Our packing line has a gap between the taping machine and the palletising table, where staff now carry goods across by hand. We want a powered roller conveyor to close it, and the same unit will go to our other sites.

1. Quantity is 100 a year. Works cost should stay under EUR 2,800 each.
2. The two machines stand 2,250 mm apart. Both pass goods at 600 mm above the floor, which is uneven by up to 25 mm either way.
3. Overall width, including controls, is at most 1,150 mm. Mass is at most 250 kg.
4. It carries standard 600 x 400 mm totes, either way round, and cartons up to 650 mm wide. One item weighs up to 30 kg, and the bed holds up to 110 kg.
5. Goods move at 15 to 20 m/min, in one direction only. Supply is a 400 V three-phase, 16 A socket. Phase order differs from socket to socket.
6. Goods are guided on both sides along the first metre, to at least 40 mm above the rollers. Along the last metre, staff take goods off to the right, so nothing on that side may stand more than 20 mm above the rollers. Nothing anywhere may stand more than 60 mm above them.
7. Staff lean on it. It must take 300 N sideways at bed height.
8. Gaps between turning rollers and fixed parts are at most 5 mm wherever a hand can reach. Each end needs an emergency stop. Electrical equipment follows IEC 60204-1.
9. There must be a flat place underneath for 50 kg of carton blanks.
10. It runs two shifts a day in cardboard dust, at 5 to 35 °C.
11. Our fitter must be able to change a roller or a drive element with the conveyor in place.

---

**1. What the line asks of the bed**
- The full bed weighs 110 x 9.81 = 1,080 N. If goods are held back while the rollers turn, friction of about 0.3 gives 324 N, or 324 x 0.03 = 9.7 N·m on 60 mm rollers.
- One roller may take a whole 30 kg item, 294 N.
- A 300 N sideways push acts up to 625 mm above the floor, at the roller tops where the floor is 25 mm low.
- A tote 400 mm long should always rest on three rollers, so the pitch is at most 133 mm.

**2. Eighteen rollers in a 2,250 mm gap**
Chain between rollers needs a pitch in whole links of 12.7 mm. Ten links give 127 mm; eleven give 139.7 mm, which is too wide. Eighteen rollers at an even 127 mm, with 50.8 mm at each end, need 2,260.6 mm and don't fit. I shorten the middle pitch to eight links, 101.6 mm. The bed becomes 2,235.2 mm long and splits into two equal bays of nine, so one chain cover serves both.

**3. Passing the drive along**
A motor in every roller means 18 drives, which the cost aim rules out. One long chain over all the sprockets would touch only a tooth or two on each and need a tensioner. I use short 08B-1 loops from roller to roller, each wrapping seven teeth. Every roller has two 14-tooth rows, 22 mm apart, and the loops alternate between them. All rollers turn the same way at 1:1. The loops have no tensioners; the axle holes set their slack. An acetal strip lies 1.6 mm below the lower strands to catch one that sags.

**4. One motor, two drive chains**
Driving the first roller would put 17 loops in series, and their slack adds up. The middle frame stands between rollers 9 and 10, so the motor goes below rollers 5 and 6, and the longest run is 12 loops. Each of these rollers has one row left after its loop, so each gets its own drive chain.

The 400 W, 15:1 gear motor gives 38 N·m, nearly four times the need. At 93 rpm the goods move at 93 x π x 0.06 = 17.5 m/min. Rated torque pulls a chain with 38/0.0285 = 1,330 N; a jam can briefly pull two to three times as much. The motor plate is clamped between nuts on four M12 studs. It moves 13 mm up or down to tension both chains and 4 mm each way along the bed to even them out.

**5. A roller that turns on a still axle**
- The tube is 60 x 2 mm. With 294 N at mid-length it sees 294 x 829/4 = 61 N·m, or 12 MPa. Walls of 3 mm here and in the stand would add about 19 and 14 kg and use up the mass allowance.
- The C45 sprocket head is welded in, because it carries the torque. The housing at the other end is only pressed in.
- Sealed 6202 bearings sit behind moulded flanged bushes that keep out dust.
- The 20 mm axle is held by an M8 bolt at each end. Tightening to about 15 kN puts 15,000/98 = 153 MPa on its end face, below the 235 MPa yield.

**6. Two unlike side rails**
The left rail is a 3 mm angle, 119.5 mm high with an 80 mm floor. A closed channel would trap chains and rollers, so the top is open except for six tabs that hold the covers. The right rail is a channel only 85 mm high, whose top is 13 mm above the rollers, so goods come off over it. A raised box on its first half guides them there. The right rail's bolt slots allow 3 mm each way, so it moves in to meet the axles and no shims are needed.

**7. The stand**
Three pairs of legs in 40 x 40 x 2 tube carry the rails. Two pairs would double the span and give about eight times the sag under a mid-span load. If one end frame takes the whole push, its top tube sees 150 N x 625 mm = 94 N·m, about 26 MPa. A 2 mm shelf on four ribs lies flush in the lower frame. M14 feet give 100 mm of travel.

**8. Hands near turning rollers**
The cover's skirt and a lower strip are scalloped 2 mm clear of each roller. Close under the rails, the upper cross tubes at the ends would leave 14 mm to the first and last rollers, where a hand can be caught. All three therefore lie 110 mm lower, at least 122 mm from the nearest roller, too far to trap an arm. The raised box and its end plate are no wider than the right rail, 45 mm. At about 80 mm they would leave 13 mm over rollers 1 to 9, which can pinch a finger, and 19 mm in front of the first.

**9. One direction, and no restart by itself**
A phase-sequence relay blocks reverse running, and the plug has a phase inverter. Two latching stops act on the starter's undervoltage trip. They sit on the fixed rails, so no wiring hangs on a removable cover. Within the rails' height they would be at 589 mm or less where the floor is 25 mm high, and IEC 60204-1 requires 600 mm. Their centres are therefore 25 mm above the rollers, and their boxes end 25 + 34 = 59 mm above them. On the right, a plate welded across the rail's open side holds the stop clear of the raised box.

**Making, at 100 a year**
- Stand: sawn tube, MIG welded in a jig, with a vent in each closed tube.
- Rails, covers, guards, shelf and plates: laser cut and, where needed, folded, with no special tools.
- Heads, housings and axles: turned, 1,800 of each. The head's teeth are then milled.
- Roller tubes: sawn, and bored to 57 mm at both ends.
- Bushes: injection moulded. At 3,600 a year they are the only piece that pays for a tool.
- Stand and sheet metal: powder coated after welding. Roller steel: zinc plated.
- Bought: gear motor, starter, stops, chains, drive sprockets, bearings, feet and fasteners.

**Assembly**
1. Clamp the lower frame to the shelf's edges and weld the stand.
2. Weld on the motor bearers, left rail and fixed guards. Weld the right stop's plate to its rail. Drill and tap the right legs' plugs from the left rail's axle holes. Coat.
3. Fit feet, motor plate, motor and drive sprockets.
4. Screw down the wear strip and set the right rail on loosely.
5. Build the rollers on the bench, lower them in and start their bolts.
6. Close the chains at their connecting links. Tighten the axles and rail, then tension the drive.
7. Fit stops, raised box, covers, guards and starter. Wire, earth and test.

**Check against the brief**
1. Cost: not costed, so not shown; it must be priced before release. One motor, stock tube and a single moulding tool serve it.
2. Gap and height: met. Length is 2,238 mm over the end guard. Roller height adjusts from 542 to 642 mm.
3. Width: met, 1,085 mm over the stop buttons. Mass: about 220 kg, an estimate to be confirmed by weighing.
4. Goods: met. The narrowest clear width is 768 mm, and a tote with a flat 400 mm base always has three rollers. With the whole 1,080 N at mid-span on the left rail, the weakest section, at the drive window beside a tab's relief, sees 287 N·m/7.9 cm³ = 36 MPa, below the 235 MPa yield.
5. Speed, direction and supply: met, 17.5 m/min.
6. Guides: met. They stand 49 mm above the rollers, the low side 13 mm, the highest screw head 53 mm and the stops 59 mm.
7. Leaning: the stand meets it by calculation. A foot stud, with the bed 625 mm up, sees 150 N x 107 mm = 16 N·m, about 105 MPa, against 235 MPa for mild steel. The raised box's 1.5 mm lip is to be tested.
8. Gaps: missed at the motor. Its terminal box lies 108 mm from rollers 5 and 6, and 95 mm with the motor at its highest, where an arm needs 120 mm. The motor must be ordered with the box on its side; its highest part, the fan cowl, then stays at least 148 - 13 = 135 mm below the rollers. Missed at the bed's ends: rollers 1 and 18 stand 50.8 - 30 = 21 mm or more from the next machine, so each end needs a filler plate within 5 mm of its roller. Elsewhere met, 2 mm at the covers and lower strips, and 3 mm between the rollers' ends and the right rail with its raised box. The upper cross tubes lie 12 + 110 = 122 mm below the rollers. A stop at each end: drawn, but the discharge stop faces left, a bed's width from the staff on the right. IEC 60204-1 wants it in ready reach, so they need one more on the right, just before the last metre. IEC 60204-1: missed on the starter's height. With the bed at 600 mm the stops are at 625 mm, and still at 600 mm where the floor is 25 mm high. The starter is at 393 mm, below the required 600 mm. Raised like the stops, the starter, 140 mm high and 80 mm wide, would stand 25 + 70 = 95 mm above the rollers upright and 25 + 40 = 65 mm on its side, both over the 60 mm allowed, so its position has to be worked out.
9. Blanks: met. In the shelf's widest panel, 820 x 529 mm, 490 N x 529/8 = 32 N·m gives 59 MPa, and twice that if the load lies along the middle line, still under yield.
10. Duty: to be tested, for the bearing seals in the dust and for wear of the chains and of the heads' unhardened teeth. The bearings' calculated fatigue life is over 200,000 hours at 700 N. Temperature: met. IEC 60204-1 equipment works from 5 to 40 °C, and the wear strip's ends move 1,114 x 0.00011 x 15 = 1.8 mm of their 3 mm.
11. Repair in place: met. With the covers and raised box off, a roller lifts out after two chains and two bolts. Six rollers lie under tabs and must first move 57 mm along the bed. With the drive guard off, the drive chains open and their sprockets slide off; the motor, freed of four bolts, then draws out to the right.

The model that follows doesn't yet contain the starter's new position, the terminal box on the motor's side, the end fillers or the third stop. All concern safety, so the conveyor can't be released until they are in.

design.py (build123d, millimetres) builds the pieces and their assembly, and ends with product, the parts list, where each made piece names the folder of its shop programs. Its other words: bodies: what moves as one, the first standing still; joins: how the copies of a body hold; joints: a tree, each at 0 in the pose drawn; holds_by: the pair that keeps a setting, or hand, or load; couples: gears, screws, belts and cables; cables: drawn only; order: each copy with the way it comes from, and how far; show: about six seconds of the product at work; comes_out: pulls right out; in_place: wound, tied or threaded where it sits; carries: the load of its use; yearly: how many are made in a year; spec: the ratings, loads, sizes and flows of such a product. Part 1 of 2:

FILE: design.py
"""Chain-driven roller conveyor: 18 rollers between folded rails on a welded tube stand."""
from math import cos, dist, pi, radians, sin, sqrt

from build123d import *


# Chain ISO 606 08B-1 and its 14-tooth sprockets
CHAIN_PITCH, CHAIN_ROLLER, CHAIN_INSIDE, CHAIN_OUTSIDE, CHAIN_PLATE = 12.7, 8.51, 7.75, 14.6, 11.8
TEETH, TIP_D, HUB_D, TOOTH_W = 14, 61.8, 41, 7.2
SEAT_R, SEAT_ANGLE, FLANK_R, FLANK_ANGLE = 4.35, 128, 20, 15
RELIEF_W, RELIEF_H = 1.2, 4  # side taper that leads a tooth into the chain
PITCH_R = CHAIN_PITCH / 2 / sin(pi / TEETH)

# Bed: two bays of nine rollers
WIDTH, PER_BAY = 900, 9
PITCH, MID_PITCH = 10 * CHAIN_PITCH, 8 * CHAIN_PITCH
BAY = (PER_BAY - 1) * PITCH + MID_PITCH
LENGTH, SIDE = 2 * BAY, WIDTH / 2
BAY_ROLLERS = [MID_PITCH / 2 + i * PITCH for i in range(PER_BAY)]
ROLLER_Y = [start + y for start in (0, BAY) for y in BAY_ROLLERS]
BEHIND = {n: y + PITCH / 2 for n, y in enumerate(ROLLER_Y, 1)}  # half a pitch behind roller n

# Stand
TUBE, LEG_LEN = 40, 425
WALL, RIB = 2, 30
TUBE_R = 2.5
VENT_D, VENT_AT = 5, 60  # lets air out of each closed tube
INSIDE = WIDTH - 2 * TUBE
LEG_X = SIDE - TUBE / 2
LEG_Y = [TUBE / 2, BAY, LENGTH - TUBE / 2]  # middle and far legs
LONG_LEN = LEG_Y[1] - LEG_Y[0] - TUBE
CROSS_DROP = 110  # the upper cross tubes lie at least 122 mm from the rollers, too far to trap an arm
LEG_PLUG, LEG_PLUG_R = TUBE - 2 * WALL, 3  # dressed to fit, welded flush into each leg under the plain rail, then drilled and tapped in a jig
PLATE_T, FOOT_PLATE = 10, 80
STUD_D, STUD_IN, STUD_BACK, NOTCH_W = 14, 50, 60, 26
STUD_HOLE, STUD_LEN, STUD_PITCH = 17, 120, 2
PILOT_H, PILOT_PLAY = 0.8, 0.3  # the collar that centres a weld nut in its hole
PAD_D, PAD_H, PAD_HEX, PAD_HEX_H = 50, 9, 17, 6
WELD_NUT_AF, WELD_NUT_H, JAM_NUT_AF, JAM_NUT_H = 22, 11, 21, 7  # DIN 929 and ISO 4035 M14
FLOOR_GAP = 35
STUD_TOP = PAD_H + PAD_HEX_H + STUD_LEN
FOOT_TRAVEL = STUD_TOP - FLOOR_GAP + WELD_NUT_H + STUD_PITCH  # until the foot is off its nut
FEET = [(s * (SIDE - STUD_IN), y) for y in (STUD_BACK, BAY - TUBE / 2 + STUD_BACK, LENGTH - STUD_BACK) for s in (-1, 1)]
SHELF_T = 2
BASE_Z = FLOOR_GAP + PLATE_T
SHELF_Z, TOP_Z = BASE_Z + TUBE, BASE_Z + LEG_LEN
CROSS_Z = [TOP_Z - TUBE / 2 - CROSS_DROP] * len(LEG_Y)

# Rails and covers. A section is the middle line of its sheet; the inside bend radius is one thickness.
RAIL_T, COVER_T, CAP_T = 3, 1.5, 2
SIDE_H, CHAIN_RAIL_W, PLAIN_RAIL_W, PLAIN_RAIL_H = 121, 80, 45, 85
CHAIN_RAIL_H = SIDE_H - COVER_T
PLAIN_RAIL_X = SIDE - PLAIN_RAIL_W
AXLE_H = 42
AXLE_Z = TOP_Z + AXLE_H
COVER_W, SKIRT_H, COVER_SEAM, SCALLOP_D = 87, 105, 1, 64
COVER_SCREW_X, COVER_SCREW_END = 47, 38
COVER_SCREW_Y = [COVER_SCREW_END, BAY / 2, BAY - COVER_SCREW_END]
TAB_W, TAB_LEN = 50, 60  # the chain rail is open on top, but for a tab under each cover screw
BOX_W, BOX_H, BOX_LEN = PLAIN_RAIL_W, SIDE_H - PLAIN_RAIL_H, BAY - 2 * CAP_T  # no wider than its rail, so it never reaches over a roller
BOX_LIP, BOX_SCREW_IN = 26, 17  # the lip is screwed to the rail
BOX_SCREW_Y = [BEHIND[n] for n in (1, 5, 8)]
RAIL_BOLT, RAIL_SLOT_W, RAIL_SLIDE = 8, 9, 3  # the plain rail slides so far each way to meet the axles
CAP_R = 2
RAIL_END_R = 6  # blunts the plain rail's open end and the chain rail's tabs
SCREW_D, SCREW_LEN, SCREW_HOLE = 6, 12, 7
GUARD_NUT_AF, GUARD_NUT_H, GUARD_NUT_HOLE = 11, 5, 8.2  # weld nut DIN 929 M6
LOWER_GUARD_H, ROLLER_LIFT = 36, 26  # a lifted roller clears the lower guard
STRIP_X, STRIP_W, STRIP_T, STRIP_FLOAT = 8, 70, 3, 3  # wear strip under the chains, with room to expand each way
END_GUARD_LEG, END_SCREW_BACK, END_SCREW_Z = 34, 18, (20, 100)

# Roller; its two heads are measured inward from their outer faces
ROLLER_D = 60
ROLLER_WALL, ROLLER_SEAT = 2, 57  # both ends are bored, wider than the widest raw bore of EN 10305-3 tube (56.7)
HOUSING_TIGHT, SPIGOT_PLAY, TUBE_CHAMFER = 0.06, 0.05, 0.3
BEARING_BORE, BEARING_D, BEARING_W, INNER_RING_D = 15, 35, 11, 21.4  # bearing 6202
BEARING_SEAT, JOURNAL_D = BEARING_D - 0.02, BEARING_BORE - 0.02  # the turning outer ring is tight (N7), the still inner ring slides
FLOAT = 0.3  # end play on each side of an inner ring
END_GAP, RECESS, HEAD_BORE, CHAMFER = 3, 3, 25, 0.5
FIRST_ROW, ROW_PITCH, ROW_TO_TUBE = 29, 22, 18.5  # from the axle's end; a connecting link passes between rail and chain
COLLAR_W, SPIGOT_D, SPIGOT_LEN = 5, ROLLER_SEAT - SPIGOT_PLAY, 8
HOUSING_LEN, HOUSING_FLANGE, LEAD_IN = 18, 3, 1.5
AXLE_D, AXLE_BOLT, AXLE_HOLE, AXLE_TAP, AXLE_DRILL, AXLE_DRILLED = 20, 8, 8.4, 18, 6.8, 23
BUSH_BORE, BUSH_D, BUSH_FLANGE_D, BUSH_FLANGE = 15.3, 20, 34, 2
AXLE_X, AXLE_END_X = -SIDE + RAIL_T, PLAIN_RAIL_X
AXLE_LEN = AXLE_END_X - AXLE_X
BEARING_AT, SEAT_DEPTH = END_GAP + RECESS, RECESS + BEARING_W
BUSH_LEN, JOURNAL_LEN = BEARING_AT - FLOAT, BEARING_AT + BEARING_W + FLOAT
ROWS = [FIRST_ROW - END_GAP, FIRST_ROW - END_GAP + ROW_PITCH]
SHOULDER = ROWS[1] + ROW_TO_TUBE
HEAD_LEN = SHOULDER + SPIGOT_LEN
ROLLER_LEN = AXLE_LEN - 2 * END_GAP - SHOULDER - HOUSING_FLANGE
OUTER_X, INNER_X = [AXLE_X + END_GAP + row for row in ROWS]

# Drive: the gear motor stands under the fifth and sixth rollers, and has a chain to each
DRIVEN = 5
MOTOR_Y = BEHIND[DRIVEN]
BEARER_X = (-345, -245)
BEARER_LEN, BEARER_WALL, BEARER_R = 250, 5, 7.5  # the top wall takes the chain pull from the jack studs
MOTOR_DROP = sqrt((20 * CHAIN_PITCH) ** 2 - (PITCH / 2) ** 2)  # twenty links in each strand
MOTOR_X, MOTOR_Z, MOTOR_LEN = -368, AXLE_Z - MOTOR_DROP, 320
GEARBOX_D, GEARBOX_LEN, MOTOR_D, COWL_LEN, CENTRE_H = 108, 125, 136, 60, 80
MOTOR_FOOT_W, MOTOR_FOOT_T, MOTOR_BOLT, MOTOR_HOLE = 156, 12, 8, 9
MOTOR_BOLTS = [(x, y) for x in (35, 100) for y in (-65, 65)]  # from the gearbox's face
TERMINAL_AT, TERMINAL_BOX, TERMINAL_Z = 190, 80, 90
SHAFT_D, SHAFT_LEN, SHAFT_IN = 22, 55, 30
KEY, KEY_LEN, KEY_SUNK, KEYWAY_TO = 6, 40, 3.5, 13.8  # parallel key DIN 6885
DRIVE_LEN, SET_SCREW_AT, SET_SCREW_LEN = ROW_PITCH, 14.5, 8  # two stock sprockets, hub to face
KEY_X = INNER_X - TOOTH_W / 2
JACK_D, JACK_LEN, JACK_HOLE, JACK_SEAT, JACK_Y, JACK_EDGE = 12, 140, 13.5, 12.2, 103, 22
MOTOR_SHIFT = 4  # the motor plate slides so far each way along the bed, until both drive chains are equally tight
JACK_NUT_AF, JACK_NUT_H = 18, 10.8  # ISO 4032 M12
JACKS = [(x - MOTOR_X, y) for x in BEARER_X for y in (-JACK_Y, JACK_Y)]
MOTOR_PLATE_Z = MOTOR_Z - CENTRE_H - PLATE_T
RIB_Y = [MOTOR_Y - JACK_Y, MOTOR_Y + JACK_Y, BAY, 1.5 * BAY]
WINDOW_W, WINDOW_LEN = 52, 196  # for the drive chains and their ISO 606 connecting links

# Guard plate with drive guard and starter; places on it are (along the bed from the motor, up from the shelf)
GUARD_X, GUARD_PLATE_H, GUARD_PLATE_Y = MOTOR_X - 5, TOP_Z - SHELF_Z, (-125, 270)
GUARD_W, GUARD_DEPTH, GUARD_FLANGE, GUARD_GAP = 200, 62, 24, 2
GUARD_SCREWS = [(y, z) for y in (-113, 113) for z in (60, 325)]
SHAFT_SLOT_W, TENSION_TRAVEL = 26 + 2 * MOTOR_SHIFT, 26
STARTER_AT, STARTER_W, STARTER_H, STARTER_DEPTH = (190, 250), 80, 140, 75
STARTER_LUG, STARTER_LUG_T, STARTER_PITCH = 18, 4, 160
SMALL_SCREW, SMALL_HOLE = 4, 4.5
STARTER_SCREWS = [(STARTER_AT[0], STARTER_AT[1] + s * STARTER_PITCH / 2) for s in (-1, 1)]
GLAND_D, GLAND_LEN, GLAND_Y, GLAND_OUT = 20, 20, 22, 40
SMALL_GLAND_D, EARTH_GLAND_OUT = 15, 16
KNOB_D, KNOB_H, SPINDLE_D, SPINDLE_LEN = 44, 20, 8, 15
EARTH_AT, LUG_T, LUG_LEN = (150, 110), 0.8, 22
PLUG_D, PLUG_LEN, PLUG_AT = 60, 130, (-520, 1300)

# Emergency stops on the rails: infeed end on the right, discharge end on the left; (along the bed, up from the stand)
STOP_UP = AXLE_H + ROLLER_D / 2 + 25  # 25 mm above the rollers: still 600 mm above the floor where that is 25 mm high
RIGHT_STOP, LEFT_STOP = (BEHIND[2], STOP_UP), (BEHIND[16], STOP_UP)
STOP_W, STOP_DEPTH, STOP_FLOOR, STOP_WELL, STOP_GLAND_OUT = 68, 53, 4, 9, 30
STOP_SCREWS = [(-24, -24), (24, -24)]
MUSHROOM_D, MUSHROOM_H, STEM_D, STEM_OUT, STOP_TRAVEL = 40, 14, 22, 24, 5
CORD_D, CLIP_W, CLIP_T, CLIP_REACH, TIE_W, TIE_X = 6, 10, 1, 10, 5, (-330, 0, 330)  # the stops' cords and what holds them
STRIP_SCREW_X = 71
STRIP_SCREW_Y, LEFT_CLIP_Y, RIGHT_CLIP_Y = [[BEHIND[n] for n in rollers] for rollers in ((1, 3, 8, 11, 14, 17), (8, 11, 14), (4, 7))]

WASHERS = {  # bore, outside, thickness
    "toothed": (6.4, 11, 0.7),  # DIN 6798 A
    "plain": (8.4, 16, 1.6), "small": (4.3, 9, 0.8), "jack": (13, 24, 2.5),  # ISO 7089
    "contact": (8.2, 18, 1.4),  # NF E 25-511: its teeth earth the plain rail through the coat
    "lock": (8.1, 14.8, 2),  # DIN 127, drawn pressed flat
}
UP = (Align.CENTER, Align.CENTER, Align.MIN)
DOWN = (Align.CENTER, Align.CENTER, Align.MAX)


def channel(bottom, top, height, t):
    return [(bottom, t / 2), (t / 2, t / 2), (t / 2, height - t / 2), (top, height - t / 2)]


CHAIN_RAIL = channel(CHAIN_RAIL_W, TAB_LEN, CHAIN_RAIL_H, RAIL_T)
PLAIN_RAIL = channel(PLAIN_RAIL_W, PLAIN_RAIL_W, PLAIN_RAIL_H, RAIL_T)
LIP_X = BOX_H - COVER_T / 2
RAISED_BOX = [*channel(BOX_H, LIP_X, BOX_W, COVER_T), (LIP_X, BOX_W - BOX_LIP)]
COVER = [(COVER_SEAM, COVER_T / 2), (COVER_W - COVER_T / 2, COVER_T / 2), (COVER_W - COVER_T / 2, COVER_T - SKIRT_H)]
END_GUARD = [(-COVER_T / 2, END_GUARD_LEG), (-COVER_T / 2, -1.5 * COVER_T), (COVER_W, -1.5 * COVER_T)]
HALF_GUARD = [(-COVER_T / 2, GUARD_W / 2 + GUARD_FLANGE), (-COVER_T / 2, GUARD_W / 2), (-GUARD_DEPTH, GUARD_W / 2)]
DRIVE_GUARD = HALF_GUARD + [(x, -z) for x, z in reversed(HALF_GUARD)]


def folded(section, t, start, end):
    """Sheet folded to a section in XZ, running along y."""
    with BuildPart() as sheet:
        with BuildSketch(Plane.XZ.offset(-start)):
            with BuildLine():
                FilletPolyline(section, radius=1.5 * t)
            trace(line_width=t)
        extrude(amount=end - start, dir=(0, 1, 0))
    return sheet.part


def turned(profile):
    """A (radius, z) profile revolved about z."""
    with BuildPart() as piece:
        with BuildSketch(Plane.XZ):
            with BuildLine():
                Polyline(profile, close=True)
            make_face()
        revolve(axis=Axis.Z)
    return piece.part


# ---------------------------------------------------------------- stand
def square_tube(size, length, holes, wall=WALL, corner=TUBE_R):
    """Along z; the holes (z, diameter) pierce the +y wall."""
    with BuildPart() as tube:
        with BuildSketch():
            RectangleRounded(size, size, corner)
            RectangleRounded(size - 2 * wall, size - 2 * wall, corner - wall, mode=Mode.SUBTRACT)
        extrude(amount=length)
        for z, d in holes:
            with BuildSketch(Plane.XZ), Locations((0, z)):
                Circle(d / 2)
            extrude(amount=-size, mode=Mode.SUBTRACT)
    return tube.part


VENT = [(VENT_AT, VENT_D)]
BEARER_HOLES = [(BEARER_LEN / 2 + y, JACK_SEAT) for y in (-JACK_Y, JACK_Y)]


def make_leg():
    return square_tube(TUBE, LEG_LEN, VENT)


def make_cross_tube():
    return square_tube(TUBE, INSIDE, VENT)


def make_long_tube():
    return square_tube(TUBE, LONG_LEN, VENT)


def make_shelf_rib():
    return square_tube(RIB, INSIDE, VENT)


def make_motor_bearer():
    return square_tube(TUBE, BEARER_LEN, BEARER_HOLES, BEARER_WALL, BEARER_R)


def make_foot_plate():
    with BuildPart() as plate:
        with BuildSketch():
            with Locations((FOOT_PLATE / 2 - STUD_IN, FOOT_PLATE / 2 - STUD_BACK)):
                RectangleRounded(FOOT_PLATE, FOOT_PLATE, TUBE_R)
            Circle(STUD_HOLE / 2, mode=Mode.SUBTRACT)
        extrude(amount=PLATE_T / 2, both=True)
    return plate.part


def make_leg_plug():
    with BuildPart() as plug:
        with BuildSketch():
            RectangleRounded(LEG_PLUG, LEG_PLUG, LEG_PLUG_R)
        extrude(amount=PLATE_T)
        Hole(RAIL_BOLT / 2)
    return plug.part


def make_shelf():
    with BuildPart() as shelf:
        with BuildSketch():
            with Locations((0, BAY)):
                RectangleRounded(INSIDE, LENGTH - 2 * TUBE, CAP_R)
            for x, y in FEET:
                with Locations((x + x / abs(x) * NOTCH_W / 2, y)):
                    SlotCenterToCenter(NOTCH_W, NOTCH_W, mode=Mode.SUBTRACT)
        extrude(amount=SHELF_T)
    return shelf.part


# ---------------------------------------------------------------- rails, covers and guards
RAIL_TOP_NUTS = [(COVER_SCREW_X, start + y) for start in (0, BAY) for y in COVER_SCREW_Y]
RAIL_WEB_NUTS = [(LENGTH - END_SCREW_BACK, z) for z in END_SCREW_Z]
AXLE_HOLES = [(y, AXLE_H) for y in ROLLER_Y]
WINDOW_X = (OUTER_X + INNER_X) / 2 + SIDE
SCALLOP_Z = AXLE_H - CHAIN_RAIL_H


def stop_holes(y, z):
    return [(y + along, z + up) for along, up in STOP_SCREWS]


def make_chain_rail():
    root = CHAIN_RAIL_H - 2 * RAIL_T  # where the tabs' bend begins
    with BuildPart() as rail:
        add(folded([*CHAIN_RAIL[:2], (RAIL_T / 2, CHAIN_RAIL_H)], RAIL_T, CAP_T, LENGTH))
        with BuildSketch(Plane.YZ):
            with Locations([(y, root) for _, y in RAIL_TOP_NUTS]):
                Rectangle(TAB_W + 2 * RAIL_T, 2 * RAIL_T, align=(Align.CENTER, Align.MIN))
                with GridLocations(TAB_W + RAIL_T, 0, 2, 1):  # bend reliefs
                    SlotCenterToCenter(RAIL_T, RAIL_T, rotation=90)
            with Locations(AXLE_HOLES):
                Circle(AXLE_HOLE / 2)
            with Locations(RAIL_WEB_NUTS):
                Circle(GUARD_NUT_HOLE / 2)
            with Locations(stop_holes(*LEFT_STOP)):
                Circle(SMALL_HOLE / 2)
        extrude(amount=RAIL_T, mode=Mode.SUBTRACT)
        add([folded([(RAIL_T / 2, root - RAIL_T), *CHAIN_RAIL[2:]], RAIL_T, y - TAB_W / 2, y + TAB_W / 2) for _, y in RAIL_TOP_NUTS])
        fillet(rail.edges().filter_by(Axis.Z).filter_by_position(Axis.X, TAB_LEN - 1, TAB_LEN + 1), RAIL_END_R)
        with BuildSketch(Plane.XY.offset(CHAIN_RAIL_H)), Locations(RAIL_TOP_NUTS):
            Circle(GUARD_NUT_HOLE / 2)
        extrude(amount=-RAIL_T, mode=Mode.SUBTRACT)
        with BuildSketch():
            with Locations((WINDOW_X, MOTOR_Y)):
                RectangleRounded(WINDOW_W, WINDOW_LEN, RAIL_T)
            with Locations([(STRIP_SCREW_X, y) for y in STRIP_SCREW_Y]):
                Circle(SMALL_HOLE / 2)
        extrude(amount=RAIL_T, mode=Mode.SUBTRACT)
    return rail.part


def make_wear_strip():  # carries the slack lower strands of the loops
    with BuildPart() as strip:
        with BuildSketch():
            with Locations((STRIP_X, CAP_T + STRIP_FLOAT)):
                RectangleRounded(STRIP_W, LENGTH - CAP_T - 2 * STRIP_FLOAT, CAP_R, align=Align.MIN)
            with Locations((WINDOW_X, MOTOR_Y)):
                RectangleRounded(WINDOW_W, WINDOW_LEN, RAIL_T, mode=Mode.SUBTRACT)
            with Locations([(STRIP_SCREW_X, y) for y in STRIP_SCREW_Y]):
                SlotCenterToCenter(2 * STRIP_FLOAT, SMALL_HOLE, rotation=90, mode=Mode.SUBTRACT)
        extrude(amount=STRIP_T)
    return strip.part


def make_plain_rail():
    with BuildPart() as rail:
        add(folded(PLAIN_RAIL, RAIL_T, CAP_T, LENGTH))
        fillet(rail.edges().filter_by(Axis.Z).group_by(Axis.Y)[-1].group_by(Axis.X)[-1], RAIL_END_R)
        with BuildSketch(Plane.YZ):
            with Locations(AXLE_HOLES):
                Circle(AXLE_HOLE / 2)
        extrude(amount=RAIL_T, mode=Mode.SUBTRACT)
        with BuildSketch():
            with Locations([(LEG_X - PLAIN_RAIL_X, y) for y in LEG_Y]):
                SlotCenterToCenter(2 * RAIL_SLIDE, RAIL_SLOT_W)
            with Locations([(LEG_X - PLAIN_RAIL_X, y) for y in RIGHT_CLIP_Y]):
                Circle(SMALL_HOLE / 2)
        extrude(amount=RAIL_T, mode=Mode.SUBTRACT)
        with BuildSketch(Plane.XY.offset(PLAIN_RAIL_H)), Locations([(PLAIN_RAIL_W - BOX_SCREW_IN, y) for y in BOX_SCREW_Y]):
            Circle(SCREW_HOLE / 2)
        extrude(amount=-RAIL_T, mode=Mode.SUBTRACT)
    return rail.part


def make_raised_box():
    with BuildPart() as box:
        add(folded(RAISED_BOX, COVER_T, CAP_T, BAY - CAP_T))
        with BuildSketch(Plane.YZ.offset(BOX_H)), Locations([(y, BOX_W - BOX_SCREW_IN) for y in BOX_SCREW_Y]):
            Circle(GUARD_NUT_HOLE / 2)
        extrude(amount=-COVER_T, mode=Mode.SUBTRACT)
    return box.part


def cap(width, height):
    with BuildPart() as plate:
        with BuildSketch():
            RectangleRounded(width, height, CAP_R, align=Align.MIN)
        extrude(amount=CAP_T)
    return plate.part


def make_end_cap():
    return cap(CHAIN_RAIL_W, CHAIN_RAIL_H)


def make_rail_cap():  # closes the near end of the plain rail and its raised box
    return cap(PLAIN_RAIL_W, CHAIN_RAIL_H)


def make_box_cap():
    return cap(BOX_W, BOX_H)


def make_chain_cover():
    with BuildPart() as cover:
        add(folded(COVER, COVER_T, COVER_SEAM / 2, BAY - COVER_SEAM / 2))
        with BuildSketch(Plane.YZ), Locations([(y, SCALLOP_Z - SCALLOP_D / 2) for y in BAY_ROLLERS]):
            SlotCenterToCenter(SCALLOP_D, SCALLOP_D, rotation=90)
        extrude(amount=COVER_W, mode=Mode.SUBTRACT)
        with BuildSketch(), Locations([(COVER_SCREW_X, y) for y in COVER_SCREW_Y]):
            Circle(SCREW_HOLE / 2)
        extrude(amount=COVER_T, mode=Mode.SUBTRACT)
    return cover.part

def make_lower_guard():  # closes the gap under the cover's skirt
    with BuildPart() as guard:
        with BuildSketch():
            with Locations((CAP_T, 0)):
                RectangleRounded(BOX_LEN, LOWER_GUARD_H, CAP_R, align=Align.MIN)
            with Locations([(y, AXLE_H) for y in BAY_ROLLERS]):
                Circle(SCALLOP_D / 2, mode=Mode.SUBTRACT)
        extrude(amount=RAIL_T)
    return guard.part


def make_stop_plate():  # holds the right stop in front of the plain rail
    with BuildPart() as plate:
        with BuildSketch():
            RectangleRounded(STOP_W, PLAIN_RAIL_H, CAP_R, align=(Align.CENTER, Align.MIN))
            with Locations(stop_holes(0, RIGHT_STOP[1])):
                Circle(SMALL_HOLE / 2, mode=Mode.SUBTRACT)
        extrude(amount=RAIL_T)
    return plate.part


def make_end_guard():  # closes the far end of the chain rail
    with BuildPart() as guard:
        add(folded(END_GUARD, COVER_T, 0, SIDE_H))
        with BuildSketch(Plane.YZ), Locations([(z, END_SCREW_BACK) for z in END_SCREW_Z]):
            Circle(SCREW_HOLE / 2)
        extrude(amount=-COVER_T, mode=Mode.SUBTRACT)
    return guard.part


def make_drive_guard():
    with BuildPart() as guard:
        add(folded(DRIVE_GUARD, COVER_T, GUARD_GAP, GUARD_PLATE_H - GUARD_GAP))
        with BuildSketch(Plane.YZ), Locations([(z, y) for y, z in GUARD_SCREWS]):
            Circle(SCREW_HOLE / 2)
        extrude(amount=-COVER_T, mode=Mode.SUBTRACT)
    return guard.part


def make_guard_plate():
    with BuildPart() as plate:
        with BuildSketch():
            with Locations((GUARD_PLATE_Y[0], 0)):
                RectangleRounded(GUARD_PLATE_Y[1] - GUARD_PLATE_Y[0], GUARD_PLATE_H, CAP_R, align=Align.MIN)
            with Locations((0, MOTOR_Z - SHELF_Z)):
                SlotCenterToCenter(TENSION_TRAVEL, SHAFT_SLOT_W, rotation=90, mode=Mode.SUBTRACT)
        extrude(amount=RAIL_T)
        with Locations(*GUARD_SCREWS, EARTH_AT):
            Hole(GUARD_NUT_HOLE / 2)
        with Locations(STARTER_SCREWS):
            Hole(SMALL_HOLE / 2)
    return plate.part


def make_motor_plate():
    (x0, y0), (x1, y1) = JACKS[0], JACKS[-1]
    with BuildPart() as plate:
        with BuildSketch(), Locations(((x0 + x1) / 2, 0)):
            RectangleRounded(x1 - x0 + 2 * JACK_EDGE, y1 - y0 + 2 * JACK_EDGE, PLATE_T)
        extrude(amount=PLATE_T)
        with BuildSketch(), Locations(JACKS):
            SlotCenterToCenter(2 * MOTOR_SHIFT, JACK_HOLE, rotation=90)
        extrude(amount=PLATE_T, mode=Mode.SUBTRACT)
        with Locations(MOTOR_BOLTS):
            Hole(MOTOR_BOLT / 2)
    return plate.part


# ---------------------------------------------------------------- roller and sprockets
def tooth_gap():
    """Half of the ISO 606 gap on +x: the root, the end of the roller seat, the end of the flank."""
    a, b = radians(SEAT_ANGLE / 2), radians(SEAT_ANGLE / 2 - FLANK_ANGLE)
    seat = (PITCH_R - SEAT_R * cos(a), SEAT_R * sin(a))
    flank = (seat[0] + FLANK_R * (cos(b) - cos(a)), seat[1] + FLANK_R * (sin(a) - sin(b)))
    return (PITCH_R - SEAT_R, 0), seat, flank


def tooth_gaps():
    root, seat, flank = tooth_gap()
    with BuildSketch() as gap:
        with BuildLine():
            ThreePointArc(seat, root, (seat[0], -seat[1]))
            side = RadiusArc(seat, flank, -FLANK_R)
            edge = Line(flank, (flank[0] + SEAT_R, 0))
            mirror([side, edge], Plane.XZ)
        make_face()
    with BuildSketch() as gaps:
        with PolarLocations(0, TEETH):
            add(gap.sketch)
    return gaps.sketch


def tooth_row(z):
    """Profile of a row of teeth centred on z, from the hub and back to it."""
    hub, tip, w = HUB_D / 2, TIP_D / 2, TOOTH_W / 2
    return [(hub, z - w), (tip - RELIEF_H, z - w), (tip, z - w + RELIEF_W), (tip, z + w - RELIEF_W), (tip - RELIEF_H, z + w), (hub, z + w)]


BEARING_POCKET = [(HEAD_BORE / 2, SEAT_DEPTH), (BEARING_SEAT / 2, SEAT_DEPTH), (BEARING_SEAT / 2, CHAMFER), (BEARING_SEAT / 2 + CHAMFER, 0)]
HOUSING_D = ROLLER_SEAT + HOUSING_TIGHT
ROLLER_SEAT_LEN = HOUSING_LEN


def make_sprocket_head():
    collar = SHOULDER - COLLAR_W
    with BuildPart() as head:
        add(turned([*BEARING_POCKET, (HUB_D / 2 - CHAMFER, 0), (HUB_D / 2, CHAMFER), *tooth_row(ROWS[0]), *tooth_row(ROWS[1]),
                    (HUB_D / 2, collar), (ROLLER_D / 2, collar), (ROLLER_D / 2, SHOULDER), (SPIGOT_D / 2, SHOULDER),
                    (SPIGOT_D / 2, HEAD_LEN - LEAD_IN), (SPIGOT_D / 2 - CHAMFER, HEAD_LEN), (HEAD_BORE / 2, HEAD_LEN)]))
        extrude(tooth_gaps(), amount=ROWS[1] + TOOTH_W / 2, dir=(0, 0, 1), mode=Mode.SUBTRACT)
    return head.part


def make_bearing_housing():
    rim, seat = ROLLER_D / 2, HOUSING_D / 2
    return turned([*BEARING_POCKET, (rim - CHAMFER, 0), (rim, CHAMFER), (rim, HOUSING_FLANGE), (seat, HOUSING_FLANGE),
                   (seat, HOUSING_LEN - LEAD_IN), (seat - CHAMFER, HOUSING_LEN), (HEAD_BORE / 2, HOUSING_LEN)])


def make_roller_tube():
    bore, seat = ROLLER_D / 2 - ROLLER_WALL, ROLLER_SEAT / 2
    end = [(bore, ROLLER_SEAT_LEN), (seat, ROLLER_SEAT_LEN), (seat, TUBE_CHAMFER), (seat + TUBE_CHAMFER, 0), (ROLLER_D / 2, 0)]
    return turned(end + [(r, ROLLER_LEN - z) for r, z in reversed(end)])


def make_axle():
    point = AXLE_DRILLED + 0.3 * AXLE_DRILL
    end = [(0, point), (AXLE_DRILL / 2, AXLE_DRILLED), (AXLE_DRILL / 2, AXLE_TAP), (AXLE_BOLT / 2, AXLE_TAP), (AXLE_BOLT / 2, 0),
           (JOURNAL_D / 2 - CHAMFER, 0), (JOURNAL_D / 2, CHAMFER), (JOURNAL_D / 2, JOURNAL_LEN), (AXLE_D / 2, JOURNAL_LEN)]
    return turned(end + [(r, AXLE_LEN - z) for r, z in reversed(end)])


def make_seal_bush():
    with BuildPart() as bush:
        Cylinder(BUSH_D / 2, BUSH_LEN, align=UP)
        with Locations((0, 0, END_GAP)):
            Cylinder(BUSH_FLANGE_D / 2, BUSH_FLANGE, align=UP)
        fillet([e for e in bush.edges().filter_by(GeomType.CIRCLE).filter_by_position(Axis.Z, 1, BUSH_LEN - 0.5) if e.radius < BUSH_D / 2 + 1], BUSH_FLANGE / 4)
        Hole(BUSH_BORE / 2)
    return bush.part


# ---------------------------------------------------------------- bought parts
def make_drive_sprocket():
    with BuildPart() as sprocket:
        add(turned([(SHAFT_D / 2, 0), *tooth_row(TOOTH_W / 2)[1:], (HUB_D / 2, DRIVE_LEN - CHAMFER),
                    (HUB_D / 2 - CHAMFER, DRIVE_LEN), (SHAFT_D / 2, DRIVE_LEN)]))
        extrude(tooth_gaps(), amount=TOOTH_W, dir=(0, 0, 1), mode=Mode.SUBTRACT)
        with BuildSketch():
            Rectangle(KEYWAY_TO, KEY, align=(Align.MIN, Align.CENTER))
        extrude(amount=DRIVE_LEN, mode=Mode.SUBTRACT)
        with Locations(Pos(0, 0, SET_SCREW_AT) * Rot(0, 90, 0), Pos(0, 0, SET_SCREW_AT) * Rot(-90, 0, 0)):
            Cylinder(SCREW_D / 2, HUB_D, align=UP, mode=Mode.SUBTRACT)
    return sprocket.part


def chain(*wraps):
    """A closed chain; each wrap is a sprocket's centre with the first and last gap that the chain lies in."""
    arcs = [[(x + PITCH_R * cos(2 * pi * k / TEETH), y + PITCH_R * sin(2 * pi * k / TEETH)) for k in range(first, last + 1)]
            for (x, y), first, last in wraps]
    pins = []
    for arc, following in zip(arcs, arcs[1:] + arcs[:1]):
        (x0, y0), (x1, y1), links = arc[-1], following[0], round(dist(arc[-1], following[0]) / CHAIN_PITCH)
        pins += arc + [(x0 + (x1 - x0) * i / links, y0 + (y1 - y0) * i / links) for i in range(1, links)]
    with BuildSketch() as path:
        Polygon(sum(arcs, []), align=None)
    with BuildPart() as loop:
        with BuildSketch(Plane.XY.offset(CHAIN_INSIDE / 2), Plane.XY.offset(-CHAIN_OUTSIDE / 2)):
            offset(path.sketch, CHAIN_PLATE / 2, kind=Kind.INTERSECTION)
            offset(path.sketch, -CHAIN_PLATE / 2, kind=Kind.INTERSECTION, mode=Mode.SUBTRACT)
        extrude(amount=(CHAIN_OUTSIDE - CHAIN_INSIDE) / 2)
        with Locations(pins):
            Cylinder(CHAIN_ROLLER / 2, CHAIN_INSIDE)
    return loop.part


def make_chain_loop(pitch):
    return chain(((0, 0), 7, 14), ((0, pitch), 0, 7))


def make_drive_chain():
    return chain(((0, 0), 4, 11), ((MOTOR_DROP, PITCH / 2), 11, 18))


def ring(bore, outside, height):
    with BuildPart() as piece:
        Cylinder(outside / 2, height, align=UP)
        Hole(bore / 2)
    return piece.part


def make_nut(d, flats, height):
    with BuildPart() as nut:
        with BuildSketch():
            RegularPolygon(flats / 2, 6, major_radius=False)
            Circle(d / 2, mode=Mode.SUBTRACT)
        extrude(amount=height)
    return nut.part


def make_weld_nut(d, flats, height, hole):  # it seats on z = 0
    with BuildPart() as nut:
        add(make_nut(d, flats, height))
        Cylinder((hole - PILOT_PLAY) / 2, PILOT_H, align=DOWN)
        Hole(d / 2)
    return nut.part


def make_bolt(d, length, flats, height):
    with BuildPart() as bolt:
        with BuildSketch():
            RegularPolygon(flats / 2, 6, major_radius=False)
        extrude(amount=height)
        Cylinder(d / 2, length, align=DOWN)
    return bolt.part


def make_button_screw(d, length, head, height, key):
    with BuildPart() as screw:
        with BuildSketch(Plane.XZ):
            with BuildLine():
                Polyline((0.6 * key, height), (0, height), (0, -length), (d / 2, -length), (d / 2, 0), (head / 2, 0), (head / 2, 0.15 * height))
                RadiusArc((head / 2, 0.15 * height), (0.6 * key, height), -head / 2)
            make_face()
        revolve(axis=Axis.Z)
        with BuildSketch(Plane.XY.offset(height)):
            RegularPolygon(key / 2, 6, major_radius=False)
        extrude(amount=-key / 2, mode=Mode.SUBTRACT)
    return screw.part


def make_rod(d, length, key=0):
    with BuildPart() as rod:
        Cylinder(d / 2, length, align=DOWN)
        if key:
            with BuildSketch():
                RegularPolygon(key / 2, 6, major_radius=False)
            extrude(amount=-key, mode=Mode.SUBTRACT)
    return rod.part


def make_levelling_foot():
    with BuildPart() as foot:
        add(turned([(0, 0), (PAD_D / 2, 0), (PAD_D / 2, PAD_H / 2), (PAD_HEX, PAD_H), (0, PAD_H)]))
        with BuildSketch(Plane.XY.offset(PAD_H)):
            RegularPolygon(PAD_HEX / 2, 6, major_radius=False)
        extrude(amount=PAD_HEX_H)
        with Locations((0, 0, PAD_H + PAD_HEX_H)):
            Cylinder(STUD_D / 2, STUD_LEN, align=UP)
        chamfer(foot.edges().sort_by(Axis.Z)[-1], STUD_PITCH / 2)
    return foot.part


def make_gear_motor():  # along x from the gearbox's face
    with BuildPart() as motor:
        with BuildSketch(Plane.YZ):
            Circle(GEARBOX_D / 2)
            Rectangle(0.7 * GEARBOX_D, CENTRE_H, align=(Align.CENTER, Align.MAX))
        extrude(amount=GEARBOX_LEN)
        with BuildSketch(Plane.XY.offset(-CENTRE_H)):
            Rectangle(GEARBOX_LEN, MOTOR_FOOT_W, align=(Align.MIN, Align.CENTER))
            with Locations(MOTOR_BOLTS):
                Circle(MOTOR_HOLE / 2, mode=Mode.SUBTRACT)
        extrude(amount=MOTOR_FOOT_T)
        with BuildSketch(Plane.YZ.offset(GEARBOX_LEN)):  # cooling fins
            Circle(0.44 * MOTOR_D)
            with PolarLocations(0.44 * MOTOR_D, 20):
                Rectangle(0.1 * MOTOR_D, 3)
        extrude(amount=MOTOR_LEN - GEARBOX_LEN - COWL_LEN)
        with BuildSketch(Plane.YZ.offset(MOTOR_LEN)):
            Circle(MOTOR_D / 2)
        extrude(amount=-COWL_LEN)
        fillet(motor.edges().sort_by(Axis.X)[-1], COWL_LEN / 4)
        with Locations((TERMINAL_AT, 0, 0)):
            Box(TERMINAL_BOX, TERMINAL_BOX, TERMINAL_Z + GLAND_D, align=UP)
        with BuildSketch(Plane.XZ), Locations((TERMINAL_AT, TERMINAL_Z)):
            Circle(GLAND_D / 2)
        extrude(amount=-TERMINAL_BOX / 2 - GLAND_LEN)
        with BuildSketch(Plane.YZ):
            Circle(SHAFT_D / 2 + 0.05)
        extrude(amount=SHAFT_IN, mode=Mode.SUBTRACT)
    return motor.part


def make_key():
    with BuildPart() as key:
        with BuildSketch():
            SlotOverall(KEY_LEN, KEY)
        extrude(amount=KEY)
    return key.part


def make_motor_shaft():
    with BuildPart() as shaft:
        with BuildSketch(Plane.YZ.offset(SHAFT_IN)):
            Circle(SHAFT_D / 2)
        extrude(amount=-SHAFT_IN - SHAFT_LEN)
        with Locations((KEY_X - MOTOR_X, 0, SHAFT_D / 2 - KEY_SUNK)):
            add(make_key(), mode=Mode.SUBTRACT)
    return shaft.part


def make_starter():  # its back on z = 0, power glands toward -y, the stops' glands toward +y
    with BuildPart() as starter:
        with BuildSketch():
            RectangleRounded(STARTER_W, STARTER_H, 6)
        extrude(amount=STARTER_DEPTH)
        with BuildSketch():
            SlotCenterToCenter(STARTER_PITCH, STARTER_LUG, rotation=90)
            with GridLocations(0, STARTER_PITCH, 1, 2):
                Circle(SMALL_HOLE / 2, mode=Mode.SUBTRACT)
        extrude(amount=STARTER_LUG_T)
        with BuildSketch(Plane.XZ):
            with Locations((-GLAND_Y, GLAND_OUT), (GLAND_Y, GLAND_OUT)):
                Circle(GLAND_D / 2)
            with Locations((GLAND_Y, EARTH_GLAND_OUT)):
                Circle(SMALL_GLAND_D / 2)
        extrude(amount=STARTER_H / 2 + GLAND_LEN)
        with BuildSketch(Plane.XZ), Locations((-GLAND_Y, GLAND_OUT), (GLAND_Y, GLAND_OUT)):
            Circle(SMALL_GLAND_D / 2)
        extrude(amount=-STARTER_H / 2 - GLAND_LEN)
        with Locations((0, 0, STARTER_DEPTH)):
            Hole(SPINDLE_D / 2 + 0.05, SPINDLE_LEN)
    return starter.part


def make_starter_knob():
    with BuildPart() as knob:
        Cylinder(SPINDLE_D / 2, SPINDLE_LEN, align=DOWN)
        Cylinder(KNOB_D / 2, KNOB_H / 4, align=UP)
        Box(KNOB_D - 4, KNOB_H / 2, KNOB_H, align=UP)
    return knob.part


def make_stop_box():  # its back on z = 0, gland toward +x
    with BuildPart() as box:
        with BuildSketch():
            RectangleRounded(STOP_W, STOP_W, 6)
        extrude(amount=STOP_DEPTH)
        with BuildSketch(Plane.YZ), Locations((0, STOP_GLAND_OUT)):
            Circle(SMALL_GLAND_D / 2)
        extrude(amount=STOP_W / 2 + GLAND_LEN)
        with Locations((0, 0, STOP_DEPTH)):
            Hole(STEM_D / 2 + 0.05, SPINDLE_LEN + STOP_TRAVEL)
            with Locations(STOP_SCREWS):
                CounterBoreHole(SMALL_HOLE / 2, STOP_WELL / 2, STOP_DEPTH - STOP_FLOOR)
    return box.part


def make_stop_button():
    with BuildPart() as button:
        add(turned([(0, -SPINDLE_LEN), (STEM_D / 2, -SPINDLE_LEN), (STEM_D / 2, STEM_OUT), (MUSHROOM_D / 2, STEM_OUT),
                    (MUSHROOM_D / 2, STEM_OUT + MUSHROOM_H), (0, STEM_OUT + MUSHROOM_H)]))
        fillet(button.edges().sort_by(Axis.Z)[-1], MUSHROOM_H / 2)
    return button.part


CORD_UP = CLIP_T + CORD_D / 2


def make_cable_clip():  # its foot on z = 0, the cord along y
    with BuildPart() as clip:
        with BuildSketch(Plane.XZ):
            with Locations((-CLIP_W / 2, 0)):
                Rectangle(CLIP_W / 2 + CLIP_REACH, 2 * CLIP_T, align=Align.MIN)
            with Locations((CLIP_REACH, CORD_UP)):
                Circle(CORD_UP)
                Circle(CORD_D / 2, mode=Mode.SUBTRACT)
        extrude(amount=CLIP_W / 2, both=True)
        Hole(SMALL_HOLE / 2)
    return clip.part


def make_cable_tie():  # round a tube along z and the cord on its +y side
    half = TUBE / 2
    with BuildSketch() as inside:
        Polygon((-half, -half), (half, -half), (half, half), (0, half + CORD_D + 0.5), (-half, half), align=None)
        fillet(inside.vertices(), TUBE_R)
    with BuildPart() as tie:
        with BuildSketch():
            offset(inside.sketch, CLIP_T)
            with Locations((half + CLIP_T, 0)):
                Rectangle(TIE_W, TIE_W, align=(Align.MIN, Align.CENTER))
            add(inside.sketch, mode=Mode.SUBTRACT)
        extrude(amount=TIE_W / 2, both=True)
    return tie.part


def make_earth_lug():
    bore, outside, _ = WASHERS["toothed"]
    with BuildPart() as lug:
        with BuildSketch():
            Circle(outside / 2)
            Rectangle(outside / 2, LUG_LEN, align=(Align.CENTER, Align.MIN))
            Circle(bore / 2, mode=Mode.SUBTRACT)
        extrude(amount=LUG_T)
        with Locations((0, 0.75 * LUG_LEN, 0)):
            Box(outside / 2, LUG_LEN / 2, 4, align=UP)
    return lug.part


def make_plug():  # from its cable gland along z
    r = PLUG_D / 2
    return turned([(0, 0), (GLAND_D / 2, 0), (GLAND_D / 2, GLAND_LEN), (r, 2 * GLAND_LEN), (r, PLUG_LEN), (0, PLUG_LEN)])


TO_RIGHT, TO_LEFT = Rot(0, 90, 0), Rot(0, -90, 0)  # a piece's z along +x or -x
UPRIGHT, OVER, HALF_TURN = Rot(90, 0, 0), Rot(180, 0, 0), Rot(0, 0, 180)
ACROSS, ALONG = Rot(-90, 0, 0) * Rot(0, 90, 0), Rot(-90, 0, 0)  # a tube along x or y, its vent underneath
SIDEWAYS = Location(Plane.YZ)  # a plate standing along the bed
ON_PLATE = Location(Plane(origin=(0, 0, 0), x_dir=(0, -1, 0), z_dir=(-1, 0, 0)))  # facing out from the guard plate


def axle_ends(inset):
    """Both ends of every axle, so far inside them, with z pointing inward."""
    return [place for y in ROLLER_Y for place in (Pos(AXLE_X + inset, y, AXLE_Z) * TO_RIGHT, Pos(AXLE_END_X - inset, y, AXLE_Z) * TO_LEFT)]


def on_guard_plate(y, z, out=0):
    return Pos(GUARD_X - out, MOTOR_Y + y, SHELF_Z + z) * ON_PLATE


STOPS = [Pos(SIDE + RAIL_T, RIGHT_STOP[0], TOP_Z + RIGHT_STOP[1]) * HALF_TURN * ON_PLATE, Pos(-SIDE, LEFT_STOP[0], TOP_Z + LEFT_STOP[1]) * ON_PLATE]

# Loop n joins rollers n and n + 1. Rows alternate, and leave the fifth roller's inner and the sixth's outer row to the drive chains.
LOOPS = [n for n in range(1, len(ROLLER_Y)) if n not in (DRIVEN, PER_BAY)]


def loop_place(n):
    return Pos(INNER_X if (n + (n > DRIVEN)) % 2 else OUTER_X, ROLLER_Y[n - 1], AXLE_Z) * TO_RIGHT


if __name__ == "__main__":
    leg, cross_tube, long_tube, rib, bearer = make_leg(), make_cross_tube(), make_long_tube(), make_shelf_rib(), make_motor_bearer()

    foot_plate, foot, end_cap, cover, lower_guard = make_foot_plate(), make_levelling_foot(), make_end_cap(), make_chain_cover(), make_lower_guard()
    roller_tube, head, housing, axle, bush = make_roller_tube(), make_sprocket_head(), make_bearing_housing(), make_axle(), make_seal_bush()
    inner_ring, outer_ring = ring(BEARING_BORE, INNER_RING_D, BEARING_W), ring(INNER_RING_D + 0.4, BEARING_D, BEARING_W)
    weld_nut, jam_nut = make_weld_nut(STUD_D, WELD_NUT_AF, WELD_NUT_H, STUD_HOLE), make_nut(STUD_D, JAM_NUT_AF, JAM_NUT_H)
    jack, jack_nut = make_rod(JACK_D, JACK_LEN), make_nut(JACK_D, JACK_NUT_AF, JACK_NUT_H)
    bolt, motor_bolt = make_bolt(AXLE_BOLT, 20, 13, 5.3), make_bolt(MOTOR_BOLT, 25, 13, 5.3)
    screw, small_screw = make_button_screw(SCREW_D, SCREW_LEN, 10.5, 3.3, 4), make_button_screw(SMALL_SCREW, 16, 7.6, 2.2, 2.5)
    guard_nut, small_nut = make_weld_nut(SCREW_D, GUARD_NUT_AF, GUARD_NUT_H, GUARD_NUT_HOLE), make_nut(SMALL_SCREW, 7, 5)
    set_screw, loop, drive_chain, sprocket = make_rod(SCREW_D, SET_SCREW_LEN, key=3), make_chain_loop(PITCH), make_drive_chain(), make_drive_sprocket()
    leg_plug, stop_box, stop_button, clip, tie = make_leg_plug(), make_stop_box(), make_stop_button(), make_cable_clip(), make_cable_tie()
    washer = {kind: ring(*sizes) for kind, sizes in WASHERS.items()}
    on_washer = {kind: Pos(0, 0, sizes[2]) for kind, sizes in WASHERS.items()}

    plate_turns = [Rot(), Rot(0, 180, 0)] * 2 + [OVER, HALF_TURN]
    axle_seats = [Pos(x, y, AXLE_Z) * way for y in ROLLER_Y for x, way in ((-SIDE, TO_LEFT), (PLAIN_RAIL_X + RAIL_T, TO_RIGHT))]
    screw_seats = ([Pos(x - SIDE, y, TOP_Z + SIDE_H) for x, y in RAIL_TOP_NUTS]
                   + [Pos(-SIDE - COVER_T, y, TOP_Z + z) * TO_LEFT for y, z in RAIL_WEB_NUTS]
                   + [on_guard_plate(y, z, COVER_T) for y, z in GUARD_SCREWS]
                   + [Pos(SIDE - BOX_SCREW_IN, y, TOP_Z + PLAIN_RAIL_H - RAIL_T) * OVER for y in BOX_SCREW_Y])
    rail_seats = [Pos(LEG_X, y, TOP_Z + RAIL_T) for y in LEG_Y]
    strip_seats = [Pos(STRIP_SCREW_X - SIDE, y, TOP_Z + RAIL_T + STRIP_T) for y in STRIP_SCREW_Y]
    clip_seats = [Pos(STRIP_SCREW_X - SIDE, y, TOP_Z) * Rot(0, 180, 0) for y in LEFT_CLIP_Y] + [Pos(LEG_X, y, TOP_Z + RAIL_T) for y in RIGHT_CLIP_Y]
    small_seats = (  # where each M4 screw bears, and the thickness between it and its nut
        [(place * on_washer["small"], WASHERS["small"][2] + STRIP_T + RAIL_T + 2 * CLIP_T * (y in LEFT_CLIP_Y)) for place, y in zip(strip_seats, STRIP_SCREW_Y)]
        + [(Pos(LEG_X, y, TOP_Z) * OVER, RAIL_T + 2 * CLIP_T) for y in RIGHT_CLIP_Y]
        + [(place * Pos(x, y, STOP_FLOOR), STOP_FLOOR + RAIL_T) for place in STOPS for x, y in STOP_SCREWS])
    earth_seat = on_guard_plate(*EARTH_AT, LUG_T)
    motor_at, plate_at = Pos(MOTOR_X, MOTOR_Y, MOTOR_Z), Pos(MOTOR_X, MOTOR_Y, MOTOR_PLATE_Z)
    motor_seats = [motor_at * Pos(x, y, MOTOR_FOOT_T - CENTRE_H) for x, y in MOTOR_BOLTS]
    jack_seats = [plate_at * Pos(x, y) * side for side in (OVER, Pos(0, 0, PLATE_T)) for x, y in JACKS]
    sprocket_seats = [Pos(x - TOOTH_W / 2, MOTOR_Y, MOTOR_Z) * TO_RIGHT * HALF_TURN for x in (INNER_X, OUTER_X)]
    set_seats = [Pos(SHAFT_D / 2 - KEY_SUNK + KEY + SET_SCREW_LEN, 0, SET_SCREW_AT) * TO_RIGHT, Pos(0, SHAFT_D / 2 + SET_SCREW_LEN, SET_SCREW_AT) * ALONG]

    assembly = Compound(children=[
        *[Pos(x, y, BASE_Z) * Rot(0, 0, 180 * (y > BAY)) * leg for y in LEG_Y for x in (-LEG_X, LEG_X)],  # Leg
        *[Pos(LEG_X, y, TOP_Z - PLATE_T) * leg_plug for y in LEG_Y],  # Leg plug
        *[Pos(-INSIDE / 2, y, z) * ACROSS * cross_tube for y, z in zip(LEG_Y, CROSS_Z)],  # Cross tube
        *[Pos(-INSIDE / 2, y, BASE_Z + TUBE / 2) * ACROSS * cross_tube for y in LEG_Y[::2]],  # Cross tube
        *[Pos(x, y + TUBE / 2, BASE_Z + TUBE / 2) * ALONG * long_tube for y in LEG_Y[:2] for x in (-LEG_X, LEG_X)],  # Long tube
        *[Pos(-INSIDE / 2, y, SHELF_Z - SHELF_T - RIB / 2) * ACROSS * rib for y in RIB_Y],  # Shelf rib
        Pos(0, 0, SHELF_Z - SHELF_T) * make_shelf(),  # Shelf-1
        *[Pos(x, y, BASE_Z - PLATE_T / 2) * turn * foot_plate for (x, y), turn in zip(FEET, plate_turns)],  # Foot plate
        *[Pos(x, y, FLOOR_GAP) * OVER * weld_nut for x, y in FEET],  # Weld nut
        *[Pos(x, y, FLOOR_GAP - WELD_NUT_H - JAM_NUT_H) * jam_nut for x, y in FEET],  # Jam nut
        *[Pos(x, y) * foot for x, y in FEET],  # Levelling foot
        Pos(-SIDE, 0, TOP_Z) * make_chain_rail(),  # Chain rail-1
        Pos(PLAIN_RAIL_X, 0, TOP_Z) * make_plain_rail(),  # Plain rail-1
        *[place * washer["contact"] for place in rail_seats],  # Rail washer
        *[place * on_washer["contact"] * bolt for place in rail_seats],  # Rail bolt
        Pos(-SIDE, 0, TOP_Z + RAIL_T) * make_wear_strip(),  # Wear strip-1
        *[place * washer["small"] for place in strip_seats],  # Strip washer
        Pos(SIDE - BOX_W, 0, TOP_Z + SIDE_H) * TO_RIGHT * make_raised_box(),  # Raised box-1
        Pos(-SIDE, CAP_T, TOP_Z) * UPRIGHT * end_cap,  # End cap-1
        Pos(PLAIN_RAIL_X, CAP_T, TOP_Z) * UPRIGHT * make_rail_cap(),  # Rail cap-1
        Pos(SIDE - BOX_W, BAY, TOP_Z + PLAIN_RAIL_H) * UPRIGHT * make_box_cap(),  # Box cap-1
        *[Pos(-SIDE, y, TOP_Z + CHAIN_RAIL_H) * cover for y in (0, BAY)],  # Chain cover
        *[Pos(CHAIN_RAIL_W - SIDE, y, TOP_Z) * SIDEWAYS * lower_guard for y in (0, BAY)],  # Lower guard
        Pos(SIDE, RIGHT_STOP[0], TOP_Z) * SIDEWAYS * make_stop_plate(),  # Stop plate-1
        Pos(-SIDE, LENGTH, TOP_Z) * UPRIGHT * make_end_guard(),  # End guard-1
        *[Pos(AXLE_X + END_GAP + SHOULDER, y, AXLE_Z) * TO_RIGHT * roller_tube for y in ROLLER_Y],  # Roller tube
        *[place * head for place in axle_ends(END_GAP)[::2]],  # Sprocket head
        *[place * housing for place in axle_ends(END_GAP)[1::2]],  # Bearing housing
        *[place * axle for place in axle_ends(0)[::2]],  # Axle
        *[place * inner_ring for place in axle_ends(BEARING_AT)],  # Inner ring
        *[place * outer_ring for place in axle_ends(BEARING_AT)],  # Outer ring
        *[place * bush for place in axle_ends(0)],  # Seal bush
        *[place * washer["lock"] for place in axle_seats],  # Axle washer
        *[place * on_washer["lock"] * bolt for place in axle_seats],  # Axle bolt
        *[loop_place(n) * loop for n in LOOPS],  # Chain loop
        loop_place(PER_BAY) * make_chain_loop(MID_PITCH),  # Short chain loop-1
        Pos(INNER_X, ROLLER_Y[DRIVEN - 1], AXLE_Z) * TO_RIGHT * drive_chain,  # Drive chain-1
        Pos(OUTER_X, ROLLER_Y[DRIVEN], AXLE_Z) * HALF_TURN * TO_RIGHT * drive_chain,  # Drive chain-2
        *[Pos(x, MOTOR_Y + BEARER_LEN / 2, SHELF_Z + TUBE / 2) * UPRIGHT * bearer for x in BEARER_X],  # Motor bearer
        *[Pos(MOTOR_X + x, MOTOR_Y + y, SHELF_Z + BEARER_WALL + JACK_LEN) * jack for x, y in JACKS],  # Jack stud
        *[place * washer["jack"] for place in jack_seats],  # Jack washer
        *[place * on_washer["jack"] * jack_nut for place in jack_seats],  # Jack nut
        plate_at * make_motor_plate(),  # Motor plate-1
        motor_at * make_gear_motor(),  # Gear motor-1
        motor_at * make_motor_shaft(),  # Motor shaft-1
        *[place * washer["plain"] for place in motor_seats],  # Motor washer
        *[place * on_washer["plain"] * washer["lock"] for place in motor_seats],  # Motor lock washer
        *[place * on_washer["plain"] * on_washer["lock"] * motor_bolt for place in motor_seats],  # Motor bolt
        Pos(KEY_X, MOTOR_Y, MOTOR_Z + SHAFT_D / 2 - KEY_SUNK) * make_key(),  # Key-1
        *[place * sprocket for place in sprocket_seats],  # Drive sprocket
        *[place * seat * set_screw for place in sprocket_seats for seat in set_seats],  # Set screw
        Pos(GUARD_X, MOTOR_Y, SHELF_Z) * SIDEWAYS * make_guard_plate(),  # Guard plate-1
        Pos(GUARD_X, MOTOR_Y, SHELF_Z) * UPRIGHT * make_drive_guard(),  # Drive guard-1
        *[place * Pos(0, 0, -COVER_T - RAIL_T) * OVER * guard_nut for place in screw_seats],  # Guard nut
        on_guard_plate(*EARTH_AT, -RAIL_T) * OVER * guard_nut,  # Guard nut
        *[place * washer["toothed"] for place in [*screw_seats, earth_seat]],  # Toothed washer
        *[place * on_washer["toothed"] * screw for place in screw_seats],  # Cover screw
        earth_seat * on_washer["toothed"] * screw,  # Earth screw-1
        on_guard_plate(*EARTH_AT) * make_earth_lug(),  # Earth lug-1
        on_guard_plate(*STARTER_AT) * make_starter(),  # Starter-1
        on_guard_plate(*STARTER_AT, STARTER_DEPTH) * make_starter_knob(),  # Starter knob-1
        *[on_guard_plate(y, z, STARTER_LUG_T) * small_screw for y, z in STARTER_SCREWS],  # Starter screw
        *[on_guard_plate(y, z, -RAIL_T) * OVER * small_nut for y, z in STARTER_SCREWS],  # Starter nut
        *[place * stop_box for place in STOPS],  # Stop box
        *[place * Pos(0, 0, STOP_DEPTH) * stop_button for place in STOPS],  # Stop button
        *[place * clip for place in clip_seats],  # Cable clip
        *[Pos(x, BAY, CROSS_Z[1]) * ACROSS * tie for x in TIE_X],  # Cable tie
        *[place * small_screw for place, _ in small_seats],  # Small screw
        *[place * Pos(0, 0, -grip) * OVER * small_nut for place, grip in small_seats],  # Small nut
        Pos(*PLUG_AT, PLUG_D / 2) * ALONG * make_plug(),  # Plug-1
    ])


# ---------------------------------------------------------------- product
STEEL, SHEET, TOUGH, TURNING, ACETAL = "mild steel S235", "steel DC01", "steel C45", "free-cutting steel 11SMnPb30", "acetal (POM)"
GREY = "#aebec4 paint"
MOTOR = "foot-mounted gear motor 400 V three-phase 400 W, 15:1, 93 rpm"
